Firms that build spraying, surveying and lifting equipment want a ready-made aircraft to carry it: a battery-powered heavy-lift quadcopter. They bolt their own tank, winch or instrument beneath it and sell the whole under their own names. Their crews drive to a field or building site in a van, set up by hand, fly short trips all day in dust and rain, and change batteries between flights. A crew is often one person, so nothing may need tools or a second pair of hands. Landings are on rough ground and not always gentle.

The maker is a sheet-metal and machining shop. It has no equipment for cutting carbon fibre, and it will pay only for simple moulds without moving slides.

| Need | Target or limit |
|---|---|
| Payload | 50 kg |
| Take-off mass, fixed by the crews' permits | 108 kg at most |
| Hover with full payload | 12 min or more |
| Forward speed | 15 m/s |
| Span over the propeller tips, ready to fly | 4.0 m at most |
| Packed for the van | 1.3 × 1.3 m floor, 1.1 m high |
| Clear height beneath, for the load | 350 mm or more |
| Heaviest item lifted in a battery change | 14 kg |
| Hand force for any setting-up step | 200 N at most, no tools |
| Touchdown at full mass | 2 g, with drag or sideways drift |
| Weather | rain, in flight and parked |
| Load attachment, to suit existing equipment | four M8 threads, 260 × 314 mm apart |
| Volume | 100 a year |
| Build cost, batteries included | €16,000 |

# The design

**What four rotors must lift**

At 108 kg each rotor hovers at 108 × 9.81 / 4 = 265 N. For gusts and climbing I want about twice that, so I size everything for 560 N a rotor.

Hover time picks the propeller. Ideal power is T^1.5/√(2ρA). With a 1444 mm propeller (1.64 m²) that is 2.15 kW a rotor, and with a 1000 mm one 3.1 kW, or 44% more. I allow 200 A from a 66.6 V bus for the large ones. With 56 Ah on board and 80% of it used, that gives 0.8 × 56 / 200 h = 13.4 min. The small ones would give under 10 and fail. Still larger ones need longer arms, and I have no mass to spare.

The motors stand 1526 and 1538 mm apart, which leaves at least 82 mm between neighbouring discs.

Hover asks about 15 N·m at 1800 rpm, and peak thrust 15 × 560/265 = 32 N·m at 2600 rpm. A frameless motor kit rated at 18 N·m, 40 peak, does this without gears. At 45 rpm/V it idles at 3000 rpm. I put it in a turned 6061 hub and bell, on a 42CrMo4 shaft in two 6004 bearings. The bell's ceiling is milled as a fan.

**Packing 3.6 m into a van**

A rigid 1444 mm propeller is longer than either side of the 1.3 m floor, and four of them won't all lie on its diagonals, so each blade turns on a pivot 44 mm from the shaft and lies back along its arm. The arms could come off, but then the crew handles four loose arms and their power plugs. I fold them instead.

With upright fold pins, the front and rear arms on each side would want the same space beside the frame. I roll the front pins 20° about the arm and the rear ones 11° the other way. The front motors then end 204 mm below the arms' level and the rear ones 109 mm above it. Sintered PA12 brackets on the frame hold the tubes behind rubber pads.

The arm is a 50 × 44 mm carbon tube, bought cut, drilled and ground because we can't do that here. At the hinge sleeve's mouth it sees 560 N × 576 mm / 4913 mm³ = 66 MPa.

The hinge takes 560 N × 648 mm = 363 N·m. With the motor's torque and the propeller's own moment I estimate 373. A plain pin needs play and would rattle, so the joint is preloaded. An M6 link, 92 mm from the pin, is pulled with 5.5 kN by an over-centre cam lever: 506 N·m. The loads take an estimated 112 off that. The halves touch only on two lands, 24.5 mm from the pin, so 394 / 0.0245 = 16 kN remains there. The lands lie 30 mm above and below the arm's axis, so the joint opens only at 16 kN × 30 mm = 480 N·m. Fork and tongue are milled from 7075 and hard anodised. On bare lands a tenth of a millimetre of wear would cost about 17% of the latch's pull. That would leave (0.83 × 506 − 112) × 30 / 24.5 = 377 N·m against 373, so each land has a 2 mm steel facing, bonded into a milled seat. What still wears is taken up at service by turning the link. Facings, lever and cam seats are hardened 420 stainless steel.

The power leads must cross this fold. An energy chain bends them round the pin at 45 mm radius, 5.6 times a lead's diameter. Folding draws 45 mm × 130° = 102 mm of lead, which three turns of slack inside the tube supply.

**A frame with a hole in its middle**

The batteries should sit low and come out upwards, so the frame is a ring. Milled from solid, its 754 × 414 × 70 mm over the ears would start as 59 kg of aluminium, which the cost aim rules out. I weld it from laser-cut 5052: two 3 mm plates over 2 mm walls. The arms' turned 6061 stubs are welded along ears on both plates. At the ears' outer pin holes the arm's moment gives 560 × 726 / 67 = 6.1 kN per plate, over (82 − 8) × 3 mm: 27 MPa.

Every yaw twists the side rails. They therefore stay closed boxes, with a bulkhead at each end and round service windows, and the opening's rear corners have 30 mm radii.

One 18 kg battery would break the lifting limit. Two packs of 28 Ah and 9 kg, each in a 1 kg welded cage, come to about 10 kg apiece. They drop between funnel-topped acetal guides onto floating sockets, and a quarter-turn catch on each rail holds both. They hang towards the rear, which leaves 169 mm of the opening free in front for a tank's neck or a winch.

The landing loops are 25 mm 6061 tube, bent soft, welded to shoes and cross tubes, and then aged so that the welds harden too. They stand high enough for the cages' feet to clear the ground by 423 mm.

**Pods and wiring**

Each motor sits on a milled 6061 mount clamped to the tube, with the controller behind it under a finned case. The housings number 400 uppers and 400 lowers a year. That is enough for moulds and far too many to mill within the cost aim, so they are PA6-GF30 from two-plate tools. The tube window's sides lean 4° so that no slide is needed, and the upper's two side vents are drilled afterwards. Rain that falls through the motor leaves by two drains in the lower housing.

Both packs feed two copper bars under the front deck, and each arm has its own 10 mm² pair from there. The flight electronics hang on a tray that comes out through a bottom hatch. Blades, packs, controllers, plugs and antennas are bought.

**Order of work**

Clinch nuts go in first. The walls, bulkheads and stubs are welded to the bottom plate, and the leg screws' backing blocks are fitted before the top plate closes the rails. After coating come the landing gear, guides, bus and tray. Arms are built on the bench with their pods and pinned on. Propellers are balanced as units and go on after the motors' direction is tested from a bench supply; the packs and their catches come last. For service the lower pod cover comes off and all three plugs hang within reach.

**Check against the brief**

- Payload: not yet settled. The take-off limit leaves 108 − 57 = 51 kg, so all 50 kg fit only if the open points add no more than 1 kg. Thrust is enough on paper, 4 × 560 N against 1059 N of weight, and is to be tested.
- Take-off mass: not yet shown. My sum of the pieces is 57 kg, and 57 + 50 = 107 kg, without the open points. Packs of 32.5 Ah would make it 59.2 kg, 1.2 over the budget of 58. At 80% cells those of 28 Ah save 0.8 × 20.2 × 4.5 / 32.5 = 2.2 kg, which leaves 1 kg for the open points. Those parts and the packs are still to be weighed, and any excess must be saved elsewhere. Before release the smaller packs must be shown to give the same peak current, 350 A each.
- Hover: 13.4 min worked out, to be tested.
- 15 m/s: to be tested. The propeller then rocks the motor with an estimated 26 N·m, which sets the mount's 12 mm.
- Span: met, 2167 + 1444 = 3611 mm.
- Packed size: met, at most 1.13 m long with the latch levers swung out, 1.06 m wide and 0.95 m high.
- Clear height: met, 423 mm.
- Battery change: met, about 10 kg.
- Hand force: for unloading, within 200 N on paper only. Even without its packs the aircraft weighs 57 − 20 = 37 kg, or 363 N, too much for one person to lift. Lever-up wheels, clamped to the skids by hand and taken off for flight, and a folding 1-in-4 ramp must therefore come with it in the box; they aren't in the model yet, and have to be designed and tried by one person. The wheels' levers, at 4 to 1, raise each side with 363 / 2 / 4 = 45 N. The ramp then asks 363 / 4 = 91 N, and rolling about a tenth of the weight, 36 N: 127 N together. The latch lever needs an estimated 170 N, to be tested. No step needs tools.
- Touchdown: an estimated 134 MPa on leg welds that yield at 170, to be tested.
- Rain and dust: to be tested.
- Load attachment: met, four M8 rivet nuts under the rails at 260 × 314 mm.
- Volume: the processes suit 100 a year.
- Cost: not costed; bought parts, material and shop hours must be added up against the €16,000 before release. The sheet frame, slide-free moulds and motor kits serve it.

Weak spots remain. An ordinary full-load yaw puts an estimated 82 MPa on welds in the opening's rear corners, which yield at 90. The sharp front corners should last some 200,000 yaws. All six need doublers, sized for at most 90 / 1.5 = 60 MPa and for the frame's whole life of yaws, and a fatigue test. An unlatched arm swings freely and must be led by hand; it needs a damper at the fold pin, whose torque has still to be worked out. The arms' power branches have no fuses of their own. Each needs one at the bus that carries 175 A peaks and still clears a short, and the bus must be laid out anew to make room. There is no stop button on the airframe, and a dead radio or a cut stop line leaves the battery switches closed. The crew needs a second, hand-held stop with its own receiver and line to them.

**Open points, not yet in the model below**

- Hold up its release: doublers, dampers, fuses, second stop, wheels and ramp.

design.py (build123d, millimetres) builds the pieces and their assembly, and ends with product, the parts list, where each made piece names the folder of its shop programs. Its other words: bodies: what moves as one, the first standing still; joins: how the copies of a body hold; joints: a tree, each at 0 in the pose drawn; stops: copies that meet at the end of a range; followers: pushed along until they touch; cables: drawn only; order: each copy with the way it comes from, and how far; show: about six seconds of the product at work; bends: pressed aside as the other moves; carries: the load of its use; yearly: how many are made in a year; spec: the ratings, loads, sizes and flows of such a product; drives: what moves each axis; tools: tool points with their payload; balances: it walks, flies, swims or balances. Part 1 of 4:

FILE: design.py
"""Heavy-lift quadcopter: welded centre frame, four folding arms, direct-drive rotors and two drop-in packs."""

import math
from functools import cache

from build123d import *


# Layout: x to the antenna deck (front), y to the left. "Back" is measured along an arm, inward from its motor.
MOTOR_X, MOTOR_Y, ARM_Z, ARM_ANGLE = 763, 769, 670, 54.5
CORNERS = {"front left": (1, 1), "rear left": (-1, 1), "rear right": (-1, -1), "front right": (1, -1)}
ROTOR_POSE = {"front left": 87.5, "rear left": 90, "rear right": 90.5, "front right": 90}  # blade hub to arm
HINGE_BACK = 648
ROLL = {1: -20, -1: 11}  # of the fold pin about the arm: front arms sink as they fold, rear arms rise
FOLD = {1: 126, -1: 130}

# Centre frame
PLATE, SHEET, WALL_H, BEND_R = 3, 2, 64, 2  # gauges
EDGE_BREAK = 0.3  # milled on the two plates and the cage halves, and not drawn; the smaller sheet pieces are tumbled
FRAME_X, FRAME_Y = 358, 177
FRAME_LOW, FRAME_TOP = ARM_Z - WALL_H / 2 - PLATE, ARM_Z + WALL_H / 2 + PLATE
CORNER_BACK, EAR_BACK, EAR_W = 768, 716, 76
EAR_HOLES, EAR_HOLE_D = [(back, k * 16) for back in (726, 748) for k in (1, -1)], 4  # the welding jig pins each ear by them
WELL_R = 30  # the twist of the rails passes round the opening's rear corners, which are eased for it
WELL = [(232, 138, BEND_R), (-262, 138, WELL_R), (-320, 97, WELL_R)]  # left half of the opening, and its corners' radii
WELL_Y = WELL[0][1]
STUB_PILOT = 4
EAR_SCREW_BACK, EAR_SCREW_SIDE, DECK_SCREW = 792, 16, (331, 90)  # threads for accessories, blanked with button screws
BAY_X, BAY_L, BAY_W, HATCH_LAND = 295, 100, 200, 11  # electronics bay and its hatch
DRAIN_D, HATCH_DRAINS = 5, [(0, 85), (0, -85)]
FRAME_DRAINS = [(-339, 0)] + [(x, j * y) for x, y in ((-256, 157), (-133, 157), (0, 157), (275, 140)) for j in (1, -1)]
GASKET, GASKET_GAP, GASKET_SPACER = 3, 2, 6  # spacers let the screws squeeze the foam by a third
HATCH_SCREWS = [(i * (BAY_L / 2 + 6), y) for i in (1, -1) for y in (-72, 0, 72)] + [(0, j * (BAY_W / 2 + 6)) for j in (1, -1)]
PAYLOAD_NUTS = [(i * 130, j * 157) for i in (1, -1) for j in (1, -1)]  # M8
WALL_SCREW_Z = 18  # above and below the arms' plane
# Every yaw twists the side rails. A bulkhead at each end keeps their section square; its tabs are welded in slots of the plates, the upper one dressed flush
BULKHEAD_X, TABS, TAB_PLAY = (228.5, -246.5), {"top": (0, 20, PLATE), "bottom": (7, 12, 1.5)}, 0.2  # a tab's place across the rail, its width and its height
LEAD_SLOT, SIGNAL_SLOT, SIGNAL_SLOT_Y, SIGNAL_Z = (26, 13), (12, 7), 8, 655  # the harness's ways through a bulkhead
ANTENNA_BACK, ANTENNA_H, ANTENNA_SCREW, COAX_OFF, COAX_HOLE = 762, 69, 14.5, 12, 6

# Harness
LEAD_D, MAIN_D = {"plus": 8, "minus": 8, "signal": 4}, 10  # over the braided sleeve that each lead wears from end to end
# Across each fold the leads lie side by side along the pin, in an energy chain that bends one way only, and no tighter than R38
CHAIN, CHAIN_ROOM, CHAIN_REACH, LEAD_AT = (32, 15), (25, 10), 170, {"plus": -8, "minus": 8, "signal": 0}
ANCHOR_L, TIE_PLATE, TIE_W, TIE_T, TIE_HEAD = 22, 14, 4.8, 1.3, (8, 5.6, 7.9)
SPIRAL_R, SPIRAL_PITCH, SPIRAL_TURNS = 16, 80, 3  # the slack behind the chain, in the tube
GROMMET_BACK, GROMMET_T, GROMMET_SLIT, GRIP = 700, 10, 1, 0.6  # rubber is cut so much larger than its seat, and smaller than what it holds
MOUTH_Z = {"plus": 5, "minus": -5, "signal": -14}  # where the leads leave the tube
COMB_H, COMB_PITCH, COMB_Z, COMB_X = 34, (14, 17), 677.5, {1: (65, 222), -1: (65, 222, -240)}  # in the left and the right rail

# Electronics
BUS_W, BUS_L, BUS_T, BUS_PITCH, BUS_PLAY, LANE_PITCH, BUS_LUG_Y = 40, 54, 4, 47, 0.2, 13.5, 19
BUS_SCREWS, BUS_TAPS = [(-16, j * 6) for j in (1, -1)], [(-8, j * 5) for j in (1, -1)]
CARRIER_W, CARRIER_L, CARRIER_H, CARRIER_BASE, LANE_W, TAP_WAY, NUT_POCKET, LID_T = 94, 100, 25, 10, 10.2, 19, (16, 10.2, 7), 1.5
CARRIER_SCREWS, LID_SCREWS = [(i * 30, j * 39) for i, j in CORNERS.values()], [(0, 39), (0, -39)]
LUGS = {"main": (13, 2.5, 9.5, 30), "arm": (12, 2.5, 8, 30), "fuse": (8, 1, 7, 30), "tap": (8, 1, 3.5, 16)}  # palm, thickness, barrel, length
LUG_WASHERS, NUT_M6 = 3.2, 5.2
TRAY_W, TRAY_L, TRAY_T, TRAY_POST, TRAY_SCREWS = 98, 184, 3, 30, [(i * 44.5, j * 58) for i, j in CORNERS.values()]
HUB_L, HUB_W, HUB_T, HUB_Y, HUB_STANDOFF = 80, 76, 1.6, -52, 8
HUB_SCREWS = [(i * 35, j * 33) for i in (1, -1) for j in (1, -1)]
HUB_PLUGS = {"supply A": (-8, -31), "supply B": (22, -31), "front left": (-35, 16), "rear left": (35, 16), "rear right": (35, -16), "front right": (-35, -16),
             "flight controller": (0, 32), "second feed": (-35, 0), "radio": (21, 32), "receiver": (-21, 32), "packs": (35, 0)}
# The flight controller damps its own sensors, so it is mounted rigidly: the tray rings at about 240 Hz, four times the blades' beat in loaded hover
PILOT_Y, PILOT_POST = 16, 15
PILOT_SCREWS = [(i * 34, j * 16) for i in (1, -1) for j in (1, -1)]
MODULE_X, MODULE_Y, MODULE_SCREW, MODULE_H = 20.5, 68, 16, 14

# Landing gear
LEG_D, LEG_BEND_R, CROSS_D, CROSS_X = 25, 50, 20, 311
LEG_WALL, CROSS_WALL = 3.5, 2  # a 2 g touchdown with drag puts 134 MPa on a leg's weld, which is aged to a yield of 170
SKID_HALF, SKID_Y, LEG_RAKE, LEG_SPLAY = 463, 265, 22.5, 10
CROSS_HALF = SKID_Y - 8.5
RAIL_Y, RAIL_ROOM = (FRAME_Y + WELL_Y) / 2, FRAME_Y - WELL_Y - 2 * SHEET
SHOE_L, SHOE_W, SHOE_T, SHOE_Y, LEG_SUNK = 84, 38, 14, RAIL_Y, 7
# A shoe bears under both walls of its rail, and its screws clamp the floor to a block that fills the rail. A 2 g touchdown with drift, 135 N m,
# pulls 2.3 kN on each of two screws. The fourth corner has none, because the leg stands in the driver's way
SHOE_SCREWS, SHOE_SEAT = [(31, -10.5), (-31, -10.5), (-31, 10.5), (-18, 10.5)], 7.5
BACKING_L, BACKING_W, BACKING_T, BACKING_SCREWS = 76, RAIL_ROOM - 2, 8, [(14, 0), (-10, 0)]
NOSE_L, NOSE_W, NOSE_PLAY = 16, 12.5, 1  # the end of a block that passes under a bulkhead
WELD_VENT = 3  # lets the air out of each closed tube
LEG_RISE = (FRAME_LOW - LEG_SUNK - LEG_D / 2) / math.cos(math.radians(LEG_SPLAY))
LEG_TOP_X = SKID_HALF - LEG_RISE * math.tan(math.radians(LEG_RAKE))
LEG_TOP_Y = SKID_Y - LEG_RISE * math.sin(math.radians(LEG_SPLAY))

# Packs and their cages; heights from the cage's feet
CAGE_W, CAGE_L, CAGE_H, CAGE_Z, CAGE_FOOT, CAGE_FLOOR = 124, 258, 372, 423, 8, 10
CAGES_X, CAGE_PITCH = -66, 134
PACK_X = [CAGES_X - CAGE_PITCH / 2, CAGES_X + CAGE_PITCH / 2]
HANDLE_L, HANDLE_H, HANDLE_SLOT = 132, 20, (64, 11)
SIDE_CELL, END_CELL, CELL_WEB = 64, 46, 8
PACK_SCREWS = [(i * 44, j * 105) for i in (1, -1) for j in (1, -1)]
HANGER_W, HANGER_Y, HANGER_LEG, HANGER_T, HANGER_R, EYE_W, EYE_H, EYE_SLOT = 104, 171, 20, 3, 4, 56, 36, (36, 11)
BAND_W, BAND_Y, PACK_PLAY, LEAD_WINDOW_Z = 88, 163, 1, 343  # the band under the eye is narrower than the foot, so that the catch swings past it
SOCKET_Y, SOCKET_L, SOCKET_W, SOCKET_SCREW, SOCKET_DEEP, PLUG_SCREW, PLUG_EAR = 150, 36, 14, 26, 44, 39, 7
SOCKET_FLANGE, SOCKET_FLOAT, SOCKET_LEAD = (66, 22, 3), 2, 2  # it floats 2 each way, more than the guides' play, so the plug takes no side load
SOCKET_R = 1.5  # its corners; those of its opening in the rail are rounder by the float
SOCKET_FOAM, SOCKET_LIFT, FLOAT_SCREW_D = 2, 1.5, 4  # shoulder screws squeeze its gasket by a quarter
GUIDE_H, GUIDE_LIP, GUIDE_PLAY, GUIDE_SCREW, GUIDE_RAMP, GUIDE_SLOPE, GUIDE_FLARE = 56, 8, 0.6, 50, 20, 20, 3.4
PLUG_FOAM, PLUG_GASKET, PLUG_BRIDGE, SOCKET_DRAIN_D, SOCKET_DRAIN_X = 4, (39, 20), 4.2, 3, 12  # the pack's weight squeezes the plug's gasket by a third
RAIL_WINDOW_D, RAIL_WINDOW_X = 36, [x + 24 for x in PACK_X]  # behind each guide, where the leads leave a socket; round, so that the rail bears twist
CATCH_Y, CATCH_R, CATCH_W, CATCH_HUB_R, CATCH_BORE, CATCH_SHOULDER, CATCH_PLAY, CATCH_EDGE = 154, 23, 20, 14, 8.1, 8, 0.15, 1
CATCH_PLATE_T = 4  # the catch passes 1 above the coated feet of the hangers
CATCH_H, CATCH_TURN, CATCH_PLATE = CATCH_SHOULDER - CATCH_PLAY, 90, (24, 35, 2.5)  # the plate's width, length, and its middle beyond the pivot
DETENT_R, DIMPLE_D, STOP_D, STOP_L, STOP_PROUD, STOP_GROOVE = 11, 3.6, 3, 10, 2, (3.2, 2.5)  # shut and open, a ball holds the catch with 14 N at its tip
PLUNGER_D, PLUNGER_L, BALL_D, BALL_OUT = 8, 16, 4.5, 1.5

# Stow brackets
BRACKET_X, BRACKET_T, BRACKET_R, JAW, PAD_OFF, PAD_SEAT = {1: -80, -1: 92}, 20, 36, 17, 11, 26.3

# Fold hinge: x along the arm from the split face, y toward the pin, z along the pin
TUBE_D, TUBE_BORE, STUB_BORE, SEAT_PLAY, BOND_LINE = 50, 44, 41, 0.05, 0.1
SLEEVE_D, SLEEVE_L, SLEEVE_LIP, CABLE_WAY = 58, 72, 4, 41
SPINE_W, FLAT_Y, PAD_Y, WEB_R = 22, 29.5, 30, 8.2
PIN_Y, PIN_D, KNUCKLE_R, FORK_H, FORK_GAP, FORK_L, FORK_FLOOR, FORK_SAW, BUSH_D, BUSH_FLANGE = 45, 12, 11, 40, 24.2, 27, 27.5, 80, 14, 20
# The halves meet only on two lands, high and low beside the pin. Peak thrust, the motor's torque and the propeller's hub moment take 112 N m
# off the link's 5.5 kN x 92; that leaves 16 kN on the lands, which stay shut to 480 N m against the 373 that those loads give
CHEEK_L, CHEEK_Y, CHEEK_Z, CHEEK_SLOPE, CHEEK_R, LAND_Y, LAND_Z, RELIEF = 12, 26, 34, 15, 6.2, 15, 26, 0.3
FACING_T, FACING_R = 2, 2  # each land is a hardened facing, because 0.1 of wear would cost the latch 17% of its pull
PINCH_X, PINCH_Y, PINCH_TOP, PINCH_SEAT, SLIT, SLIT_SAW, SLIT_END = 62, 35, 42, 10, 2, 63, (55, 53)
LINK_Y, LINK_X, LINK_D, LINK_L, LINK_HOLE, CLEVIS_SLOT, CLEVIS_FLOOR, CLEVIS_TOP = 47, 12, 6, 60, 6.4, 14.6, 30.5, 58
TRUNNION_D, HEAD_SEAT, HEAD_SEAT_D, LOCK_D = 14, 4.6, 14.4, 4  # the link's head bears in the trunnion, where a nylon-tipped screw brakes it
# Two nested pairs of DIN 6796 washers face each other under the head, as pressed by 5.5 kN; with the joint's own give the latch has 2.2 in hand
LINK_DISC, LINK_DISC_FREE = (6.4, 14, 1.5, 1.88), 2
LINK_STACK = 2 * (LINK_DISC[3] + LINK_DISC[2])
KEEPER_X, KEEPER_TOP, KEEPER_FLOOR, LINK_SLOT, CLOCK_X = 12, 55, 43.5, 6.6, 65
CAM_R, CAM_THROW, CAM_PAST = 12.5, 3.5, 8  # the cam passes 8 degrees over centre; open, it clears its seat by 0.7 with the springs slack
BARREL_D, BARREL_PLAY, LEVER_BORE, LEVER_BUSH_L = 12, 0.05, 14, 6
# The cam slides in a hardened, ground seat at 460 MPa, in MoS2 grease, and the barrel in PTFE bushes; a palm shuts the lever with 170 N
CAM_SEAT_R, CAM_SEAT_DEEP, CAM_PAD_W, CAM_PAD_PROUD, CAM_PAD_BACK_R = 15, 0.5, 13, 3, 10
CAM_SEAT_X = KEEPER_X + CAM_PAD_PROUD - CAM_SEAT_DEEP + CAM_SEAT_R
CAM_PAD_BACK_X = KEEPER_X + math.sqrt(CAM_PAD_BACK_R**2 - (CAM_PAD_W / 2) ** 2)
LEVER_X = CAM_SEAT_X - CAM_SEAT_R + CAM_R + CAM_THROW
LEVER_W, HANDLE_W, LEVER_L, LEVER_STEP, STEP_R, LEVER_BACK, LEVER_WEB = 19, 12, 87, 22, 1.5, 7, 11
LEVER_OPEN, LINK_SHUT, LINK_OPEN, LEVER_FREE, LINK_FREE = 120, -1.2, 50, 100, 45  # their stops, and where they let go
STRAP_W = 16
CLIP_T, CLIP_W, CLIP_R = 0.6, 10, 2.4
CLIP = [(6.5, 0), (6.5, 23.6), (4.9, 27.4), (7.2, 31.4)]  # middle line of one leg

# Pod: origin where the tube's axis meets the motor's, x outboard
TUBE_END, MOUNT_BACK, MOUNT_TOP, MOUNT_T, PLATFORM_R, WING_W = 54, 139, 34, 8, 44, 112
PLATFORM_T = 12  # from the front saddle on, where the propeller rocks the motor twice a turn in forward flight
SADDLE_X, SADDLE_L, SADDLE_W, CLAMP_GAP, CLAMP_Y = (-127, -66), 24, 76, 0.75, 31.5
CAP_R, CAP_LUG, PEG_D, PEG_HOLE = 29, 11, 5, 4.98
MOTOR_SCREW_R, MOTOR_THREAD, PILOT_D = 35, 15, 30
CASE_X, CASE_L, CASE_W, CASE_H, CASE_FLAT, CASE_SLOPE, CASE_R = -112.5, 61, 120, 28, 68, 30, 4
FIN_SLOTS, FIN_PITCH, FIN_SLOT, FIN_DEEP = 9, 6.5, 4, 7
CASE_SCREWS = [(i * 23, j * 50) for i in (1, -1) for j in (1, -1)]
CASE_ROOM, CASE_BAY = (53, 84, 18), (36, 108, 12)  # length, width, depth
LEAD_Y, LEAD_WINDOW, SOCKET_Z, PHASE_X, LAMP_PLUG_X = 47, (36, 13), 3, 4.5, -12.5  # all three plugs hang under the mount, where fingers reach them
PLUGS, PLUG_NOSE = {"Supply plug": (25, 10, 25), "Lamp plug": (10, 7, 25), "Phase plug": (24, 9, 32), "Pack plug": (28, 16, 32)}, 6  # width, height, length
POD_WALL, POD_BACK, POD_DRAFT, POD_LIP, TUBE_WAY = 2.4, 144, 1.5, 2, (31, 26.5, 16)
SHUT_OFF = 4  # the tube window's sides lean so far, as do the faces on which cavity and core shut there
POD_FILLET, MOUNT_EDGE = POD_WALL / 2, 0.8  # in the housings' inside corners, and the chamfer by which the mount clears it
SHELL_ROWS = [(0, 88, 60), (18, 87.5, 59.5), (36, 81, 59)]  # height, radius of the round, half width of the box
COVER_ROWS = [(0, 88, 60), (-8, 87.5, 59.6), (-16, 86, 58.8), (-24, 81, 56), (-32, 70, 48)]
HEEL_X, HEEL_L, HEEL_ROWS = -119, 46, [(-12, 57.6), (-28, 57), (-34, 53)]  # the squarer step under the controller: height, half width
COVER_Z, COVER_SEAT, BOSS_H = COVER_ROWS[-1][0], 3, 14
COLLAR_Z, COLLAR_R, THROAT_Z, THROAT_R, VENT_Z, VENT_D, VENT_ANGLE = 46, 77, 44, 74, 26, 10, 120
POD_SCREW_R, POD_SCREW_ANGLES = 68, (40, 105, -105, -40)
POD_SCREWS = [(POD_SCREW_R * math.cos(math.radians(a)), POD_SCREW_R * math.sin(math.radians(a))) for a in POD_SCREW_ANGLES]
LAMP_X, LAMP_SCREW, LAMP_WAY = 48, 16, 14  # the hole under the lamp passes its plug
LAMP_BOLTS = [(LAMP_X, j * LAMP_SCREW) for j in (1, -1)]
POD_DRAINS = [(0, 0, COVER_Z), (HEEL_X, 0, HEEL_ROWS[-1][0])]  # rain that falls through the motor leaves by the floor and the heel

# Motor, in the pod's heights
BEARING_BORE, BEARING_D, BEARING_W, BEARING_Z = 20, 42, 12, (38, 66)  # 6004, clearance C4
# Both outer rings are pressed into N7 seats, which stay tight to 75 C, and bonded with a retaining compound that holds them to 175 C. The journal is k5
BEARING_SEAT, SEAT_RELIEF, JOURNAL = BEARING_D - 0.028, BEARING_D + 0.4, BEARING_BORE + 0.01
STATOR_D, STATOR_BORE, STATOR_Z, STATOR_H, COIL_END, SLOTS = 132.8, 90, 55, 25, 5, 36
RING_D, RING_BORE, RING_Z, RING_H, POLES = 145, 134, 53, 29, 42
BELL_D, BELL_Z, BELL_CEILING, BELL_TOP = 150, 48, 89, 98
BELL_SLOTS, BELL_SLOT_Z, BELL_SLOT_H, BELL_SLOT_SAW, BELL_SLOT_R = 18, 85, 5, 25, 81
VANE_Z, FAN_EYE_R, FAN_R, FAN_ARC, FAN_CORNER = 86.5, 27, (34, 66.5), 5, 4.1  # the ceiling is a radial fan, with a channel to each slot
HUB_WINDOW_R, HUB_WINDOW_W, HUB_WINDOW_ARC = 33.5, 13, 36
SPIGOT_D, FLANGE_T, CIRCLIP_T, GROOVE_D, GROOVE_W = 14, 7, 1.2, 19, 1.3
ROTOR_SCREWS = [(i * 16, j * 11) for i in (1, -1) for j in (1, -1)]
BELL_SCREWS, DRIVE_PINS = [(0, 19), (0, -19)], [(19, 0), (-19, 0)]  # the screws keep the bell on its shaft; the pins drive shaft and propeller
DRIVE_PIN_D, DRIVE_PIN_L, DRIVE_PIN_Z = 4, 20, 83
PIVOT_X, HOLDER_W, HOLDER_T, BLOCK_L, ROOT_R, ROOT_T, WASHER_T, BLADE_PLATE_T = 44, 36, 11, 53, 17, 14, 1, 8
# A blade's root lies between solid faces. The disc spring (DIN 2093 B 25, 710 N as fitted) is sunk in the hub and only gives friction
# Root and washers scatter by 0.2 each way, so the play is 0.1 to 0.5 and the spring never goes solid
DISC, DISC_FREE, GRIP_PLAY = (12.2, 25, 0.9, 1.2), 1.6, 0.3  # bore, outside, thickness, fitted height
DISC_POCKET_D, DISC_POCKET = DISC[1] + 0.5, DISC[3] - GRIP_PLAY
PIVOT_GAP = GRIP_PLAY + ROOT_T + 2 * WASHER_T
BLADE_Z = BELL_TOP + HOLDER_T + GRIP_PLAY + WASHER_T + ROOT_T / 2
BLADE_STOP = 91.5
BLADE_ROWS = [  # radius, leading edge, trailing edge, their heights, thickness, how much of an aerofoil the section is
    (58, 16, -16, 0, 0, 13, 0), (68, 16.6, -17, 0, 0, 13, 0.1), (84, 21, -24, 1, -2, 13, 0.4), (105, 25, -37, 3, -7, 12.5, 0.8), (135, 28, -46, 7, -15, 12, 1),
    (170, 31, -49, 10, -21, 12, 1), (210, 33, -48, 11, -20, 11.5, 1), (260, 34, -44, 11, -15, 10.5, 1), (320, 35, -38, 11, -8, 9, 1),
    (380, 36, -32, 11, -3, 8, 1), (440, 37, -26, 11, 0, 7, 1), (500, 37, -20, 11, 2, 6, 1), (560, 37, -15, 10, 2, 5, 1),
    (610, 35, -12, 8, 1, 4.5, 1), (650, 32, -10, 6, 0, 4, 1), (685, 26, -9, 2, -3, 3.5, 1), (708, 18, -9, -1, -6, 3, 1), (722, 5, -9, -5, -8, 2, 1)]

# Sections of the turned pieces: (radius, height)
STUB_L = CORNER_BACK + STUB_PILOT - HINGE_BACK - SLEEVE_LIP
STUB_SHOULDER = STUB_L + SLEEVE_LIP - SLEEVE_L - 1
STUB_R = (TUBE_D - SEAT_PLAY) / 2
STUB = [(STUB_BORE / 2 + 1, 0), (STUB_R - 0.5, 0), (STUB_R, 0.5), (STUB_R, STUB_PILOT), (WALL_H / 2, STUB_PILOT),
        (WALL_H / 2, STUB_SHOULDER), (STUB_R, STUB_SHOULDER),
        (STUB_R, STUB_L - 1), (STUB_R - 1, STUB_L), (STUB_BORE / 2 + 1, STUB_L), (STUB_BORE / 2, STUB_L - 1), (STUB_BORE / 2, 1)]
HUB_TOP, HUB_LIP, HUB_SEAT_R = STATOR_Z + STATOR_H, BEARING_Z[1] + BEARING_W, (STATOR_BORE - 0.06) / 2
STATOR_HUB = [(BEARING_D / 2 + 0.8, MOUNT_TOP), (43, MOUNT_TOP), (43, STATOR_Z - 4), (48, STATOR_Z - 4), (48, STATOR_Z), (HUB_SEAT_R, STATOR_Z),
              (HUB_SEAT_R, HUB_TOP - 1), (HUB_SEAT_R - 1, HUB_TOP), (18, HUB_TOP), (18, HUB_LIP), (BEARING_SEAT / 2, HUB_LIP),
              (BEARING_SEAT / 2, BEARING_Z[1] - 1), (SEAT_RELIEF / 2, BEARING_Z[1] - 2), (SEAT_RELIEF / 2, BEARING_Z[0] + BEARING_W + 2),
              (BEARING_SEAT / 2, BEARING_Z[0] + BEARING_W + 1), (BEARING_SEAT / 2, MOUNT_TOP + 0.8)]
SPACER_L, SPACER_R, SPACER_BORE = BEARING_Z[1] - BEARING_Z[0] - BEARING_W, 12.5, BEARING_BORE + 0.2
SPACER = [(SPACER_BORE / 2 + 0.4, 0), (SPACER_R, 0), (SPACER_R, SPACER_L), (SPACER_BORE / 2 + 0.4, SPACER_L), (SPACER_BORE / 2, SPACER_L - 0.4), (SPACER_BORE / 2, 0.4)]
CAP_H, CAP_SUNK, CAP_SEAT_R, CAP_PILOT_R = BEARING_Z[0] - MOUNT_TOP, 0.2, (BEARING_SEAT + 0.04) / 2, (PILOT_D - SEAT_PLAY) / 2
BEARING_COVER = [(0, -5), (CAP_PILOT_R - 0.8, -5), (CAP_PILOT_R, -4.2), (CAP_PILOT_R, CAP_SUNK), (CAP_SEAT_R, CAP_SUNK), (CAP_SEAT_R, CAP_H - 0.4),
                 (CAP_SEAT_R - 0.4, CAP_H), (18, CAP_H), (18, 2), (12, 2), (12, -1), (0, -1)]
BELL = [(RING_D / 2 + 0.6, BELL_Z), (BELL_D / 2, BELL_Z), (BELL_D / 2, 91), (BELL_D / 2 - 1.5, 92.5), (33, 96), (30, BELL_TOP), (SPIGOT_D / 2, BELL_TOP),
        (SPIGOT_D / 2, BELL_CEILING), (FAN_EYE_R, BELL_CEILING), (FAN_EYE_R, VANE_Z), (RING_D / 2 - 1.5, VANE_Z), (RING_D / 2 - 1.5, RING_Z + RING_H),
        (RING_D / 2, RING_Z + RING_H), (RING_D / 2, BELL_Z + 0.6)]
SHAFT_END, SHAFT_TOP, SPIGOT_R = BEARING_Z[0] - 3.5, BELL_TOP + 7, (SPIGOT_D - SEAT_PLAY) / 2
SHAFT = [(0, SHAFT_END), (JOURNAL / 2 - 0.6, SHAFT_END), (JOURNAL / 2, SHAFT_END + 0.6), (JOURNAL / 2, HUB_LIP), (13, HUB_LIP),
         (13, BELL_CEILING - FLANGE_T), (25, BELL_CEILING - FLANGE_T), (25, BELL_CEILING), (SPIGOT_R, BELL_CEILING), (SPIGOT_R, SHAFT_TOP - 1),
         (SPIGOT_R - 1, SHAFT_TOP), (0, SHAFT_TOP)]
SHAFT_BORE, SHAFT_BORE_L = 10, 40
BARREL, TRUNNION = [[(0, -end), (r - 0.5, -end), (r, 0.5 - end), (r, end - 0.5), (r - 0.5, end), (0, end)]
                    for r, end in (((BARREL_D - BARREL_PLAY) / 2, LEVER_W / 2), ((TRUNNION_D - 0.15) / 2, SPINE_W / 2))]

# Fasteners. Every screw in a metal thread is set with thread-locker, and those through the deck with sealant, which the joins leave out
PITCH = {3: 0.5, 4: 0.7, 5: 0.8, 6: 1, 8: 1.25, 10: 1.5}
CLEAR = {3: 3.4, 4: 4.5, 5: 5.5, 6: 6.6, 8: 8.4}
KEY = {3: 2, 4: 2.5, 5: 3, 6: 4, 8: 5}
CSK_HEAD = 2.24  # ISO 10642, times the thread
CLINCH = {4: (5.4, 7.9, 2), 5: (6.4, 8.7, 2), 6: (8.7, 11, 4)}  # shank, body, height
RIVET_NUT_HOLE = 11

UP, DOWN = (Align.CENTER, Align.CENTER, Align.MIN), (Align.CENTER, Align.CENTER, Align.MAX)
CUT, COMMON = Mode.SUBTRACT, Mode.INTERSECT


def sin(angle):
    return math.sin(math.radians(angle))


def cos(angle):
    return math.cos(math.radians(angle))


def tan(angle):
    return math.tan(math.radians(angle))


def arm_place(i, j):
    """The pod's frame at that corner."""
    return Location((i * MOTOR_X, j * MOTOR_Y, ARM_Z), (0, 0, math.degrees(math.atan2(j * sin(ARM_ANGLE), i * cos(ARM_ANGLE)))))


def hinge_roll(i, j):
    return ROLL[i] if i == j else 180 - ROLL[i]


def hinge_place(i, j):
    return arm_place(i, j) * Pos(-HINGE_BACK, 0, 0) * Rot(hinge_roll(i, j), 0, 0)


def on_arm(back, side=0, i=1, j=1):
    """The plan position of a point so far back from the motor, and so far toward the side rail."""
    return i * (MOTOR_X - back * cos(ARM_ANGLE) - side * sin(ARM_ANGLE)), j * (MOTOR_Y - back * sin(ARM_ANGLE) + side * cos(ARM_ANGLE))


def corner_at_y(back, y):
    return MOTOR_X - (back - (MOTOR_Y - y) * sin(ARM_ANGLE)) / cos(ARM_ANGLE), y


def corner_at_x(back, x):
    return x, MOTOR_Y - (back - (MOTOR_X - x) * cos(ARM_ANGLE)) / sin(ARM_ANGLE)


def outline(*corners):
    """A closed sketch through corners (x, y) or (x, y, radius)."""
    with BuildSketch() as sketch:
        with BuildLine():
            Polyline([c[:2] for c in corners], close=True)
        make_face()
        for x, y, radius in (c for c in corners if len(c) > 2):
            fillet(sketch.vertices().sort_by_distance((x, y, 0))[0], radius)
    return sketch.sketch


def strip(middle, thickness, radius):
    """The section of a bent strip along its middle line, with that inside radius where a corner (x, y, radius) has none of its own."""
    points, radii = [Vector(*p[:2]) for p in middle], [p[2] if len(p) > 2 else radius for p in middle]
    ways = [(b - a).normalized() for a, b in zip(points, points[1:])]
    sides = []
    for side in (1, -1):
        row = []
        for point, inside, a, b in zip(points, radii, [ways[0], *ways], [*ways, ways[-1]]):
            mitre = Vector(-a.Y - b.Y, a.X + b.X) / (1 + a.dot(b))
            corner, turn = point + mitre * (side * thickness / 2), a.cross(b).Z * side
            row.append((corner.X, corner.Y) if abs(turn) < 1e-6 else (corner.X, corner.Y, inside + thickness * (turn < 0)))
        sides += row[::side]
    return outline(*sides)


def turned(section):
    """Revolves a section about z into the piece being built."""
    revolve(Plane.XZ * outline(*section), Axis.Z)


def hole(d, depth):
    Cylinder(d / 2, depth, align=DOWN, mode=CUT)


def tapped(d, depth):
    """A blind thread, and the tap drill's run-out beneath it."""
    hole(d, depth)
    hole(d - PITCH[d], depth + 3 * PITCH[d])


def countersunk(d, depth):
    hole(CLEAR[d], depth)
    Cone(d / 2, CSK_HEAD * d / 2, (CSK_HEAD - 1) * d / 2, align=DOWN, mode=CUT)


def lead_in(d, size=0.5):
    Cone(d / 2, d / 2 + size, size, align=DOWN, mode=CUT)


def at_height(points, z):
    return [(x, y, z) for x, y in points]


def from_below(points, z):
    return [Location((x, y, z), (180, 0, 0)) for x, y in points]


def moved(points, x, y):
    return [(a + x, b + y) for a, b in points]


# ---------------------------------------------------------------- centre frame

SHOE_BOLTS, BACKING_BOLTS = [[(i * (LEG_TOP_X + x), j * (SHOE_Y + y)) for i, j in CORNERS.values() for x, y in screws] for screws in (SHOE_SCREWS, BACKING_SCREWS)]
HUB_BOLTS, PILOT_BOLTS = moved(HUB_SCREWS, 0, HUB_Y), moved(PILOT_SCREWS, 0, PILOT_Y)  # on the tray
MODULE_BOLTS = [(i * MODULE_X, MODULE_Y + j * MODULE_SCREW) for i in (1, -1) for j in (1, -1)]
CARRIER_BOLTS, TRAY_BOLTS = moved(CARRIER_SCREWS, BAY_X, 0), moved(TRAY_SCREWS, BAY_X, 0)
ANTENNA_BOLTS = [on_arm(ANTENNA_BACK, side * ANTENNA_SCREW, 1, j) for j in (1, -1) for side in (1, -1)]
BLANK_BOLTS = [on_arm(EAR_SCREW_BACK, side * EAR_SCREW_SIDE, i, j) for i, j in CORNERS.values() for side in (1, -1)]
BLANK_BOLTS += [(-x, y) for x, y in ANTENNA_BOLTS] + [(DECK_SCREW[0], j * DECK_SCREW[1]) for j in (1, -1)]
SOCKET_BOLTS = [(x + i * SOCKET_SCREW, SOCKET_Y) for x in PACK_X for i in (1, -1)]
CATCH_BOLTS, PLUNGER_HOLES = [[(CAGES_X, j * y) for j in (1, -1)] for y in (CATCH_Y, CATCH_Y + DETENT_R)]
STOP_HOLES = [(CAGES_X, j * (CATCH_Y - DETENT_R)) for j in (1, -1)]
GUIDE_BOLTS_X = [x + i * GUIDE_SCREW for x in PACK_X for i in (1, -1)]


def frame_plan():
    """The ring that both plates share, with an ear over each arm root."""
    quarter = [(*corner_at_x(CORNER_BACK, FRAME_X), 4), (*on_arm(EAR_BACK, -EAR_W / 2), 3), (*on_arm(EAR_BACK, EAR_W / 2), 3), (*corner_at_y(CORNER_BACK, FRAME_Y), 4)]
    left = quarter + [(-x, y, r) for x, y, r in quarter[::-1]]
    with BuildSketch() as plan:
        add(outline(*left, *[(x, -y, r) for x, y, r in left[::-1]]))
        add(outline(*WELL, *[(x, -y, r) for x, y, r in WELL[::-1]]), mode=CUT)
        with Locations([on_arm(*place, i, j) for place in EAR_HOLES for i, j in CORNERS.values()]):
            Circle(EAR_HOLE_D / 2, mode=CUT)
    return plan.sketch


def tab_slots(plate):
    across, width, _ = TABS[plate]
    with BuildSketch() as slots:
        with Locations([(x, j * (RAIL_Y + across)) for x in BULKHEAD_X for j in (1, -1)]):
            Rectangle(PLATE + TAB_PLAY, width + TAB_PLAY)
    return slots.sketch


def top_plate_blank():
    with BuildSketch() as blank:
        add(frame_plan())
        add(tab_slots("top"), mode=CUT)
        with Locations([(x, SOCKET_Y) for x in PACK_X]):  # battery sockets
            RectangleRounded(SOCKET_L + 2 * SOCKET_FLOAT, SOCKET_W + 2 * SOCKET_FLOAT, SOCKET_R + SOCKET_FLOAT, mode=CUT)
        with Locations([on_arm(ANTENNA_BACK + COAX_OFF, 0, 1, j) for j in (1, -1)]):
            Circle(COAX_HOLE / 2, mode=CUT)
    return blank.sketch


@cache
def make_top_plate():
    with BuildPart() as plate:
        extrude(top_plate_blank(), PLATE)
        with Locations(at_height(CARRIER_BOLTS + TRAY_BOLTS, PLATE)):
            countersunk(3, PLATE)
        with Locations(at_height(PLUNGER_HOLES, PLATE)):
            hole(CLEAR[PLUNGER_D], PLATE)
        with Locations(at_height(STOP_HOLES, PLATE)):
            hole(STOP_D + 0.1, PLATE)
        with Locations(at_height(ANTENNA_BOLTS + SOCKET_BOLTS + BLANK_BOLTS, PLATE)):
            hole(3, PLATE)
        with Locations(at_height(CATCH_BOLTS, PLATE)):
            hole(CLINCH[6][0], PLATE)
    return plate.part


def bottom_plate_blank():
    with BuildSketch() as blank:
        add(frame_plan())
        add(tab_slots("bottom"), mode=CUT)
        with Locations((BAY_X, 0)):
            RectangleRounded(BAY_L, BAY_W, 6, mode=CUT)
        with Locations(PAYLOAD_NUTS):
            Circle(RIVET_NUT_HOLE / 2, mode=CUT)
        with Locations(FRAME_DRAINS):
            Circle(DRAIN_D / 2, mode=CUT)
    return blank.sketch


@cache
def make_bottom_plate():
    with BuildPart() as plate:
        extrude(bottom_plate_blank(), PLATE)
        with Locations(at_height(moved(HATCH_SCREWS, BAY_X, 0), PLATE)):
            hole(CLINCH[4][0], PLATE)
        with Locations(at_height(SHOE_BOLTS, PLATE)):
            hole(CLEAR[6], PLATE)
        with Locations(from_below(BACKING_BOLTS, 0)):
            countersunk(3, PLATE)
    return plate.part


def outer_wall_line():
    half = [(FRAME_X - SHEET / 2, 0), corner_at_x(CORNER_BACK + SHEET / 2, FRAME_X - SHEET / 2), corner_at_y(CORNER_BACK + SHEET / 2, FRAME_Y - SHEET / 2)]
    return half + [(-x, y) for x, y in half[::-1]]


@cache
def make_outer_wall():
    """One side of the frame; turned over, it is the other."""
    with BuildPart() as wall:
        extrude(strip(outer_wall_line(), SHEET, BEND_R), WALL_H / 2, both=True)
        with Locations([Pos(0, 0, -ARM_Z) * arm_place(i, 1) * Pos(-CORNER_BACK, 0, 0) * Rot(0, 90, 0) for i in (1, -1)]):
            hole(TUBE_D + 0.3, SHEET)
        with Locations([Location((x, FRAME_Y, k * WALL_SCREW_Z), (-90, 0, 0)) for x in BRACKET_X.values() for k in (1, -1)]):
            hole(CLINCH[5][0], SHEET)
    return wall.part


def inner_wall_line():
    (front, y, _), (slant, _, _), (rear, low, _) = WELL
    t = SHEET / 2
    angle = math.degrees(math.atan2(y - low, slant - rear))
    return [(front + t, 0), (front + t, y + t), (slant - t * tan(angle / 2), y + t, WELL_R), (rear - t, low + t * tan(45 - angle / 2), WELL_R), (rear - t, 0)]


@cache
def make_inner_wall():
    with BuildPart() as wall:
        extrude(strip(inner_wall_line(), SHEET, BEND_R), WALL_H / 2, both=True)
        with Locations([Location((x, WELL_Y, 0), (90, 0, 0)) for x in GUIDE_BOLTS_X]):
            hole(CLINCH[4][0], SHEET)
        with BuildSketch(Plane.XZ.offset(-WELL_Y)):
            with Locations([(x, 0) for x in RAIL_WINDOW_X]):
                Circle(RAIL_WINDOW_D / 2)
        extrude(amount=-SHEET, mode=CUT)
    return wall.part


def bulkhead_blank():
    """x runs across the rail, away from the well, and y up."""
    with BuildSketch() as blank:
        Rectangle(RAIL_ROOM, WALL_H)
        for k, (across, width, height) in zip((1, -1), TABS.values()):  # the lower tab is short, so that its weld lies sunk above the leg's shoe
            with Locations((across, k * (WALL_H + height) / 2)):
                Rectangle(width, height)
        with Locations((0, COMB_Z - ARM_Z)), GridLocations(0, COMB_PITCH[1], 1, 2):
            SlotOverall(*LEAD_SLOT, mode=CUT)
        with Locations((SIGNAL_SLOT_Y, SIGNAL_Z - ARM_Z)):
            SlotOverall(*SIGNAL_SLOT, mode=CUT)
        with Locations((-RAIL_ROOM / 2, -WALL_H / 2)):  # passes a backing block's nose, and water
            RectangleRounded(2 * (NOSE_W + 2 * NOSE_PLAY), 2 * (BACKING_T + NOSE_PLAY), 2, mode=CUT)
    return blank.sketch


@cache
def make_bulkhead():
    """Welded to both walls from the corner's side. A comb on its other face keeps the power leads off its edges"""
    with BuildPart() as bulkhead:
        extrude(bulkhead_blank(), PLATE / 2, both=True)
    return bulkhead.part


STUB_CLOCK_Z = STUB_L + SLEEVE_LIP - CLOCK_X


@cache
def make_arm_stub():
    """Its barrel is welded along both ears, which take the arm's moment into the plates."""
    with BuildPart() as stub:
        turned(STUB)
        with Locations(Location((0, -TUBE_D / 2, STUB_CLOCK_Z), (90, 0, 0))):
            hole(4.2, 8)
    return stub.part


def grommet_blank():
    with BuildSketch() as blank:
        Circle((STUB_BORE + GRIP) / 2)
        Rectangle(CHAIN[0] - GRIP, CHAIN[1] - GRIP, mode=CUT)
        Rectangle(GROMMET_SLIT, STUB_BORE, align=(Align.CENTER, Align.MIN), mode=CUT)
    return blank.sketch


@cache
def make_cable_grommet():
    """Slit, so that it goes round the finished harness; squeezed and bonded, it holds the chain's anchor in the stub."""
    with BuildPart() as grommet:
        extrude(grommet_blank(), GROMMET_T)
    return grommet.part


def tube_grommet_blank():
    with BuildSketch() as blank:
        Circle((TUBE_BORE + GRIP) / 2)
        for n, (lead, height) in enumerate(MOUTH_Z.items()):
            with Locations((0, height)):
                Circle((LEAD_D[lead] - GRIP) / 2, mode=CUT)
                Rectangle(TUBE_BORE, GROMMET_SLIT, align=((Align.MIN, Align.MAX)[n % 2], Align.CENTER), mode=CUT)
    return blank.sketch


@cache
def make_tube_grommet():
    """Grips each lead where it leaves the tube, so that the fold never pulls on the controller's plug"""
    with BuildPart() as grommet:
        extrude(tube_grommet_blank(), GROMMET_T)
    return grommet.part


def comb_blank():
    with BuildSketch() as blank:
        RectangleRounded(RAIL_ROOM + GRIP, COMB_H, 2)
        with GridLocations(*COMB_PITCH, 2, 2):
            Circle(MAIN_D / 2, mode=CUT)
        with GridLocations(COMB_PITCH[0], COMB_H, 2, 2):
            Rectangle(GROMMET_SLIT, COMB_H - COMB_PITCH[1], mode=CUT)
    return blank.sketch


@cache
def make_lead_comb():
    """Wedged and bonded between a rail's walls, it keeps four power leads off the metal and off each other"""
    with BuildPart() as comb:
        extrude(comb_blank(), GROMMET_T)
    return comb.part


def hatch_blank():
    with BuildSketch() as blank:
        RectangleRounded(BAY_L + 2 * HATCH_LAND, BAY_W + 2 * HATCH_LAND, 8)
        with Locations(HATCH_SCREWS):
            Circle(CLEAR[4] / 2, mode=CUT)
        with Locations(HATCH_DRAINS):
            Circle(DRAIN_D / 2, mode=CUT)
    return blank.sketch


@cache
def make_hatch():
    """A plain lid: nothing is wired to it."""
    with BuildPart() as hatch:
        extrude(hatch_blank(), PLATE)
    return hatch.part


@cache
def make_hatch_gasket():
    with BuildPart() as gasket:
        with BuildSketch():
            RectangleRounded(BAY_L + 2 * HATCH_LAND, BAY_W + 2 * HATCH_LAND, 8)
            RectangleRounded(BAY_L, BAY_W, 6, mode=CUT)
            with Locations(HATCH_SCREWS):
                Circle(GASKET_SPACER / 2 + 0.1, mode=CUT)
        extrude(amount=GASKET)
    return gasket.part


BUS_LUGS = [(k * LANE_PITCH, j * BUS_LUG_Y) for j in (1, -1) for k in (-1, 0, 1)]
BUS_FACE = CARRIER_BASE + BUS_T


def on_both_bars(points):
    """From a bar's coordinates to the carrier's."""
    return [(i * (x + BUS_PITCH / 2), i * y) for i in (1, -1) for x, y in points]


def bus_bar_blank():
    with BuildSketch() as blank:
        RectangleRounded(BUS_W, BUS_L, 4)
    return blank.sketch


@cache
def make_bus_bar():
    with BuildPart() as bar:
        extrude(bus_bar_blank(), BUS_T)
        with Locations(at_height(BUS_LUGS, BUS_T)):
            hole(CLEAR[6], BUS_T)
        with Locations(at_height(BUS_SCREWS, BUS_T)):
            hole(CLEAR[3], BUS_T)
        with Locations(at_height(BUS_TAPS, BUS_T)):
            hole(4, BUS_T)
    return bar.part


def carrier_plan():
    with BuildSketch() as plan:
        RectangleRounded(CARRIER_W, CARRIER_L, 3)
    return plan.sketch


def carrier_wells():
    with BuildSketch() as wells:
        with Locations(on_both_bars([(0, 0)])):
            RectangleRounded(BUS_W + 2 * BUS_PLAY, BUS_L + 2 * BUS_PLAY, 4 + BUS_PLAY)
    return wells.sketch


def nut_pockets():
    with BuildSketch() as pockets:
        with Locations(on_both_bars(BUS_LUGS)):
            SlotOverall(*NUT_POCKET[:2], rotation=90)
    return pockets.sketch


@cache
def make_bus_carrier():
    """Each pole lies in a well of its own, and each lug in a lane that keeps it from turning. It hangs under the deck, open side down"""
    with BuildPart() as carrier:
        extrude(carrier_plan(), CARRIER_H)
        extrude(Plane.XY.offset(CARRIER_BASE) * carrier_wells(), CARRIER_H, mode=CUT)
        extrude(Plane.XY.offset(CARRIER_BASE) * nut_pockets(), -NUT_POCKET[2], mode=CUT)
        with Locations(at_height(on_both_bars([(k * LANE_PITCH, 0) for k in (-1, 0, 1)]), BUS_FACE)):
            Box(LANE_W, CARRIER_L, CARRIER_H, align=UP, mode=CUT)
        with Locations(at_height(on_both_bars([(BUS_W / 2, 0)]), BUS_FACE)):
            Box(BUS_W / 2, TAP_WAY, CARRIER_H, align=UP, mode=CUT)
        with Locations(at_height(on_both_bars(BUS_TAPS), CARRIER_BASE)):
            hole(5, 3)
        with Locations(at_height(on_both_bars(BUS_SCREWS), CARRIER_BASE)):
            tapped(3, 5)
        with Locations(at_height(LID_SCREWS, CARRIER_H), from_below(CARRIER_SCREWS, 0)):
            tapped(3, 8)
    return carrier.part


def bus_lid_blank():
    with BuildSketch() as blank:
        add(carrier_plan())
        with Locations(LID_SCREWS):
            Circle(CLEAR[3] / 2, mode=CUT)
    return blank.sketch


@cache
def make_bus_lid():
    with BuildPart() as lid:
        extrude(bus_lid_blank(), LID_T)
    return lid.part


def tray_blank():
    with BuildSketch() as blank:
        RectangleRounded(TRAY_W, TRAY_L, 6)
        with Locations(TRAY_SCREWS + HUB_BOLTS + MODULE_BOLTS):
            Circle(CLEAR[3] / 2, mode=CUT)
        with Locations(PILOT_BOLTS):
            Circle(CLEAR[4] / 2, mode=CUT)
    return blank.sketch


@cache
def make_avionics_tray():
    """Unplugged, it comes out through the hatch with all its boards"""
    with BuildPart() as tray:
        extrude(tray_blank(), TRAY_T)
    return tray.part


@cache
def make_hub_board():
    with BuildPart() as board:
        with BuildSketch():
            Rectangle(HUB_L, HUB_W)
            with Locations(HUB_SCREWS):
                Circle(1.6, mode=CUT)
        extrude(amount=HUB_T)
    return board.part


def folded_place(i, j):
    """The hinge's frame as it goes with the folded arm."""
    return hinge_place(i, j) * Pos(0, PIN_Y, 0) * Rot(0, 0, FOLD[i]) * Pos(0, -PIN_Y, 0)


def bracket_place(i, j):
    return Pos(BRACKET_X[i], j * FRAME_Y, ARM_Z)


def in_bracket(i, j, y=0, z=0):
    """The frame in the bracket's middle plane that lies so far beside the folded arm's axis."""
    start = bracket_place(i, j).inverse() * folded_place(i, j) * Pos(0, y, z)
    return start * Pos(-start.position.X / start.x_axis.direction.X, 0, 0)


def pad_places(i, j):
    return [in_bracket(i, j, -PAD_OFF, k * PAD_SEAT) * Rot(90 - 90 * k, 0, 0) for k in (1, -1)]

def stow_bracket(i):
    """The left bracket for the front (1) or rear (-1) arm: a web on the rail and a jaw that leans with the folded tube."""
    seat, foot = in_bracket(i, 1), WALL_H / 2 + 2
    y, z = seat.position.Y, seat.position.Z
    if i > 0:
        web = [(0, foot), (0, -foot), (y - 34, z - 8), (y + 2, z + 20), (13, foot)]
    else:
        web = [(0, -foot), (13, -foot), (26, 10), (y - 6, z - 20), (y - 22, z + 27), (0, foot)]
    with BuildPart() as bracket:
        with Locations(seat):
            Cylinder(BRACKET_R, 4 * BRACKET_T, rotation=(0, 90, 0))
        Box(BRACKET_T, 600, 600, mode=COMMON)
        extrude(Plane.YZ * outline(*web), BRACKET_T / 2, both=True)
        with BuildSketch(Plane.YZ.offset(BRACKET_T / 2), Plane.YZ.offset(3 - BRACKET_T / 2)):  # a rim round each face of the web
            offset(outline(*web), -4, kind=Kind.INTERSECTION)
            with Locations((y, z)):
                Circle(BRACKET_R + 4, mode=CUT)
        extrude(amount=-3, mode=CUT)
        with Locations(seat):
            Cylinder(TUBE_D / 2 + 0.02, 200, rotation=(0, 90, 0), mode=CUT)
            Box(200, 60, TUBE_D + 0.6, align=(Align.CENTER, Align.MAX, Align.CENTER), mode=CUT)
        with Locations(seat * Pos(0, -JAW, 0)):
            Box(200, 60, 2 * BRACKET_R + 10, align=(Align.CENTER, Align.MAX, Align.CENTER), mode=CUT)
        with Locations(pad_places(i, 1)):
            hole(8.4, 2)
        with Locations([Location((0, 8, k * WALL_SCREW_Z), (-90, 0, 0)) for k in (1, -1)]):
            hole(CLEAR[5], 8)
            Cylinder(5, 70, align=UP, mode=CUT)
    return bracket.part


def mirrored(piece):
    with BuildPart() as other:
        add(mirror(piece, Plane.XZ, mode=Mode.PRIVATE))
    return other.part


@cache
def make_lower_bracket_left():
    return stow_bracket(1)


@cache
def make_lower_bracket_right():
    return mirrored(make_lower_bracket_left())


@cache
def make_upper_bracket_left():
    return stow_bracket(-1)


@cache
def make_upper_bracket_right():
    return mirrored(make_upper_bracket_left())


# ---------------------------------------------------------------- landing gear

LOOP = [(-LEG_TOP_X, LEG_RISE), (-SKID_HALF, 0), (SKID_HALF, 0), (LEG_TOP_X, LEG_RISE)]
LEG_WAY = Vector(sin(LEG_RAKE), cos(LEG_RAKE) * sin(LEG_SPLAY), -cos(LEG_RAKE) * cos(LEG_SPLAY))  # down the front left leg
LEG_END = Vector(0, LEG_TOP_Y - SHOE_Y, -LEG_SUNK)  # in its shoe


@cache
def make_landing_loop():
    with BuildPart() as loop:
        with BuildLine() as path:
            FilletPolyline(LOOP, radius=LEG_BEND_R)
        with BuildSketch(Plane(LOOP[0], z_dir=Vector(LOOP[1]) - Vector(LOOP[0]))):
            Circle(LEG_D / 2)
            Circle(LEG_D / 2 - LEG_WALL, mode=CUT)
        sweep(path=path.line)
    return loop.part


@cache
def make_cross_tube():
    with BuildPart() as tube:
        with BuildSketch(Plane.YZ):
            Circle(CROSS_D / 2)
            Circle(CROSS_D / 2 - CROSS_WALL, mode=CUT)
        extrude(amount=CROSS_HALF, both=True)
        with Locations((SKID_Y, 0, 0), (-SKID_Y, 0, 0)):  # coped to the skids
            Cylinder(LEG_D / 2, 2 * CROSS_D, mode=CUT)
        with Locations(Location((0, -CROSS_D / 2, 0), (90, 0, 0))):
            hole(WELD_VENT, 2 * CROSS_WALL)
    return tube.part


def shoe_plan():
    with BuildSketch() as plan:
        RectangleRounded(SHOE_L, SHOE_W, 6)
    return plan.sketch


@cache
def make_leg_shoe_left():
    with BuildPart() as shoe:
        extrude(shoe_plan(), -SHOE_T)
        with Locations(Plane(LEG_END, z_dir=LEG_WAY)):
            Cylinder(LEG_D / 2 + 0.1, 30, align=UP, mode=CUT)
        with Locations(at_height(SHOE_SCREWS, 0)):
            hole(CLEAR[6], SHOE_T)
        with Locations(at_height(SHOE_SCREWS, -SHOE_SEAT)):
            hole(11, SHOE_T)
        with Locations((LEG_END.X, LEG_END.Y, 0)):
            hole(WELD_VENT, SHOE_T)
    return shoe.part


@cache
def make_leg_shoe_right():
    return mirrored(make_leg_shoe_left())


def backing_blank():
    x, y = BACKING_L / 2, BACKING_W / 2
    shoulder, nose = x - NOSE_L, NOSE_W - y
    return outline((-x, -y, 2), (x, -y, 2), (x, nose, 2), (shoulder, nose, 1), (shoulder, y, 2), (-x, y, 2))


@cache
def make_backing_block():
    """The nut of a shoe's screws. It is screwed into the rail before the top plate closes it; turned over, it serves the other hand"""
    with BuildPart() as block:
        extrude(backing_blank(), BACKING_T / 2, both=True)
        with Locations(at_height(SHOE_SCREWS, BACKING_T / 2)):
            hole(6, BACKING_T)
        with Locations(at_height(BACKING_SCREWS, BACKING_T / 2)):
            hole(3, BACKING_T)
    return block.part


# ---------------------------------------------------------------- packs


def honeycomb(cell, width, low, high, first, rows):
    """Hexagonal windows in rows from the height first, trimmed to a panel."""
    with BuildSketch() as cells:
        with Locations([((k + row % 2 / 2) * cell, first + row * cell * cos(30)) for row in rows for k in range(-3, 3)]):
            RegularPolygon((cell - CELL_WEB) / 2, 6, major_radius=False, rotation=30)
        with Locations((0, (low + high) / 2)):
            Rectangle(width, high - low, mode=COMMON)
    with BuildSketch() as windows:
        add([face for face in cells.faces() if face.area > 120])
        fillet(windows.vertices(), 1)
    return windows.sketch


def handle_slot():
    with BuildSketch() as slot:
        with Locations((0, CAGE_H + 7)):
            SlotOverall(*HANDLE_SLOT)
    return slot.sketch


def cage_side():
    """The long side, with its feet and handle."""
    half = [(CAGE_L / 2, 0), (98, 0, 3), (90, CAGE_FOOT, 3)], [(CAGE_L / 2, CAGE_H), (HANDLE_L / 2, CAGE_H, 3), (HANDLE_L / 2 - 10, CAGE_H + HANDLE_H, 5)]
    right = half[0][::-1] + half[1]
    with BuildSketch() as side:
        add(outline(*right, *[(-c[0], *c[1:]) for c in right[::-1]]))
        add(honeycomb(SIDE_CELL, 224, 29, 353, 342, range(-5, 1)), mode=CUT)
        add(handle_slot(), mode=CUT)
    return side.sketch


def cage_end():
    with BuildSketch() as end:
        Rectangle(CAGE_W, CAGE_H, align=(Align.CENTER, Align.MIN))
        add(outline((-48, 0), (48, 0), (42, 6, 3), (-42, 6, 3)), mode=CUT)
        add(honeycomb(END_CELL, 82, 23, 207, 35, range(5)), mode=CUT)
        with Locations((-32.5, 330), (32.5, 330)):
            RectangleRounded(17, 46, 2, mode=CUT)
        with Locations((0, 317), (0, LEAD_WINDOW_Z)):
            RectangleRounded(32, 20, 2, mode=CUT)
    return end.sketch


CAGE_LINE = [(SHEET - CAGE_W / 2, (SHEET - CAGE_L) / 2), ((CAGE_W - SHEET) / 2, (SHEET - CAGE_L) / 2), ((CAGE_W - SHEET) / 2, CAGE_L / 2)]


@cache
def make_cage_half():
    """One side and one end; two halves are welded into a cage."""
    with BuildPart() as panels:
        extrude(Plane.YZ.offset(CAGE_W / 2) * cage_side(), SHEET, dir=(-1, 0, 0))
        extrude(Plane.XZ.offset(CAGE_L / 2) * cage_end(), SHEET + BEND_R, dir=(0, 1, 0))
    with BuildPart() as half:
        extrude(strip(CAGE_LINE, SHEET, BEND_R), CAGE_H + HANDLE_H, dir=(0, 0, 1))
        add(panels.part, mode=COMMON)
    return half.part


@cache
def make_cage_floor():
    with BuildPart() as floor:
        with BuildSketch():
            RectangleRounded(CAGE_W - 2 * SHEET, CAGE_L - 2 * SHEET, BEND_R + 0.5)
            with Locations(PACK_SCREWS):
                Circle(CLEAR[4] / 2, mode=CUT)
            with GridLocations(0, 76, 1, 3):
                RectangleRounded(64, 60, 10, mode=CUT)
        extrude(amount=SHEET)
    return floor.part


HANGER_LINE = [((CAGE_L + HANGER_T) / 2, HANGER_LEG), ((CAGE_L + HANGER_T) / 2, HANGER_T / 2), (HANGER_Y - HANGER_T / 2, HANGER_T / 2), (HANGER_Y - HANGER_T / 2, EYE_H)]
EYE_BASE, PLUG_WINDOW = HANGER_T + HANGER_R, (SOCKET_FLANGE[0] + 2, SOCKET_FLANGE[1] + 2)


def hanger_eye():
    right = [(BAND_W / 2, 0), (BAND_W / 2, EYE_BASE + 4, 2), (EYE_W / 2, EYE_BASE + 4, 3), (EYE_W / 2, EYE_H, 5)]
    with BuildSketch() as eye:
        add(outline(*right, *[(-c[0], *c[1:]) for c in right[::-1]]))
        with Locations((0, EYE_H - 14)):
            RectangleRounded(*EYE_SLOT, 2, mode=CUT)
    return eye.sketch


@cache
def make_pack_hanger():
    """Welded to the cage's end; its foot lies on the rail."""
    with BuildPart() as hanger:
        extrude(Plane.YZ * strip(HANGER_LINE, HANGER_T, HANGER_R), HANGER_W / 2, both=True)
        with BuildSketch(Plane.XZ.offset(-HANGER_Y)):
            Rectangle(HANGER_W, EYE_H, align=(Align.CENTER, Align.MIN))
            add(hanger_eye(), mode=CUT)
        extrude(amount=HANGER_T, mode=CUT)
        with Locations([(i * HANGER_W / 2, BAND_Y, 0) for i in (1, -1)]):
            Box(HANGER_W - BAND_W, HANGER_Y, EYE_H, align=(Align.CENTER, Align.MIN, Align.MIN), mode=CUT)
    return hanger.part


@cache
def make_plug_hanger():
    with BuildPart() as hanger:
        add(make_pack_hanger())
        with BuildSketch():  # the socket stands through the foot
            with Locations((0, SOCKET_Y)):
                RectangleRounded(*PLUG_WINDOW, 3)
            with Locations((PLUG_SCREW, SOCKET_Y), (-PLUG_SCREW, SOCKET_Y)):
                Circle(1.5)
        extrude(amount=HANGER_T, mode=CUT)
    return hanger.part


GUIDE_W, GUIDE_PAD, GUIDE_GAP = CAGE_PITCH - 1, WELL_Y - CAGE_L / 2 - GUIDE_PLAY, CAGE_W + 2 * GUIDE_PLAY
GUIDE_SEAT, RAMP_L = GUIDE_PAD - 4.6, GUIDE_RAMP / cos(GUIDE_SLOPE)
RAMP = Pos(0, GUIDE_H / 2 - GUIDE_RAMP, GUIDE_PAD) * Rot(-GUIDE_SLOPE, 0, 0)


def guide_funnel():
    """The floor of the lead-in, in the ramp's plane; its sides flare the lips."""
    right = [(GUIDE_GAP / 2 + GUIDE_FLARE * k, RAMP_L * k) for k in (-0.6, 1.2)]
    return outline(*right, *[(-x, y) for x, y in right[::-1]])


@cache
def make_pack_guide():
    """z points from the rail to the cage, y up. The whole top is a funnel, which catches the cage 7 off along its length and 4 across."""
    with BuildPart() as guide:
        Box(GUIDE_W, GUIDE_H, GUIDE_PAD + GUIDE_LIP, align=UP)
        with Locations((0, 0, GUIDE_PAD)):
            Box(GUIDE_GAP, GUIDE_H, GUIDE_LIP, align=UP, mode=CUT)
        extrude(RAMP * guide_funnel(), 30, dir=RAMP.z_axis.direction, mode=CUT)
        with Locations((GUIDE_SCREW, 0, GUIDE_PAD), (-GUIDE_SCREW, 0, GUIDE_PAD)):
            hole(CLEAR[4], GUIDE_PAD)
            hole(8, GUIDE_PAD - GUIDE_SEAT)
    return guide.part


def socket_flange():
    with BuildSketch() as flange:
        RectangleRounded(*SOCKET_FLANGE[:2], 2)
        with Locations((SOCKET_SCREW, 0), (-SOCKET_SCREW, 0)):
            Circle(FLOAT_SCREW_D / 2 + SOCKET_FLOAT, mode=CUT)
    return flange.sketch


def socket_gasket_blank():
    with BuildSketch() as blank:
        add(socket_flange())
        RectangleRounded(SOCKET_L, SOCKET_W, SOCKET_R, mode=CUT)
    return blank.sketch


@cache
def make_socket_gasket():
    """Seals the rail under the floating socket, and slides with it."""
    with BuildPart() as gasket:
        extrude(socket_gasket_blank(), SOCKET_FOAM)
    return gasket.part


def plug_gasket_blank():
    with BuildSketch() as blank:
        RectangleRounded(*PLUG_GASKET, 2)
        Rectangle(*SOCKET_MOUTH, mode=CUT)
    return blank.sketch


@cache
def make_plug_gasket():
    """Under the plug's bridge; it seals the socket's mouth while the pack is in"""
    with BuildPart() as gasket:
        extrude(plug_gasket_blank(), PLUG_FOAM)
    return gasket.part
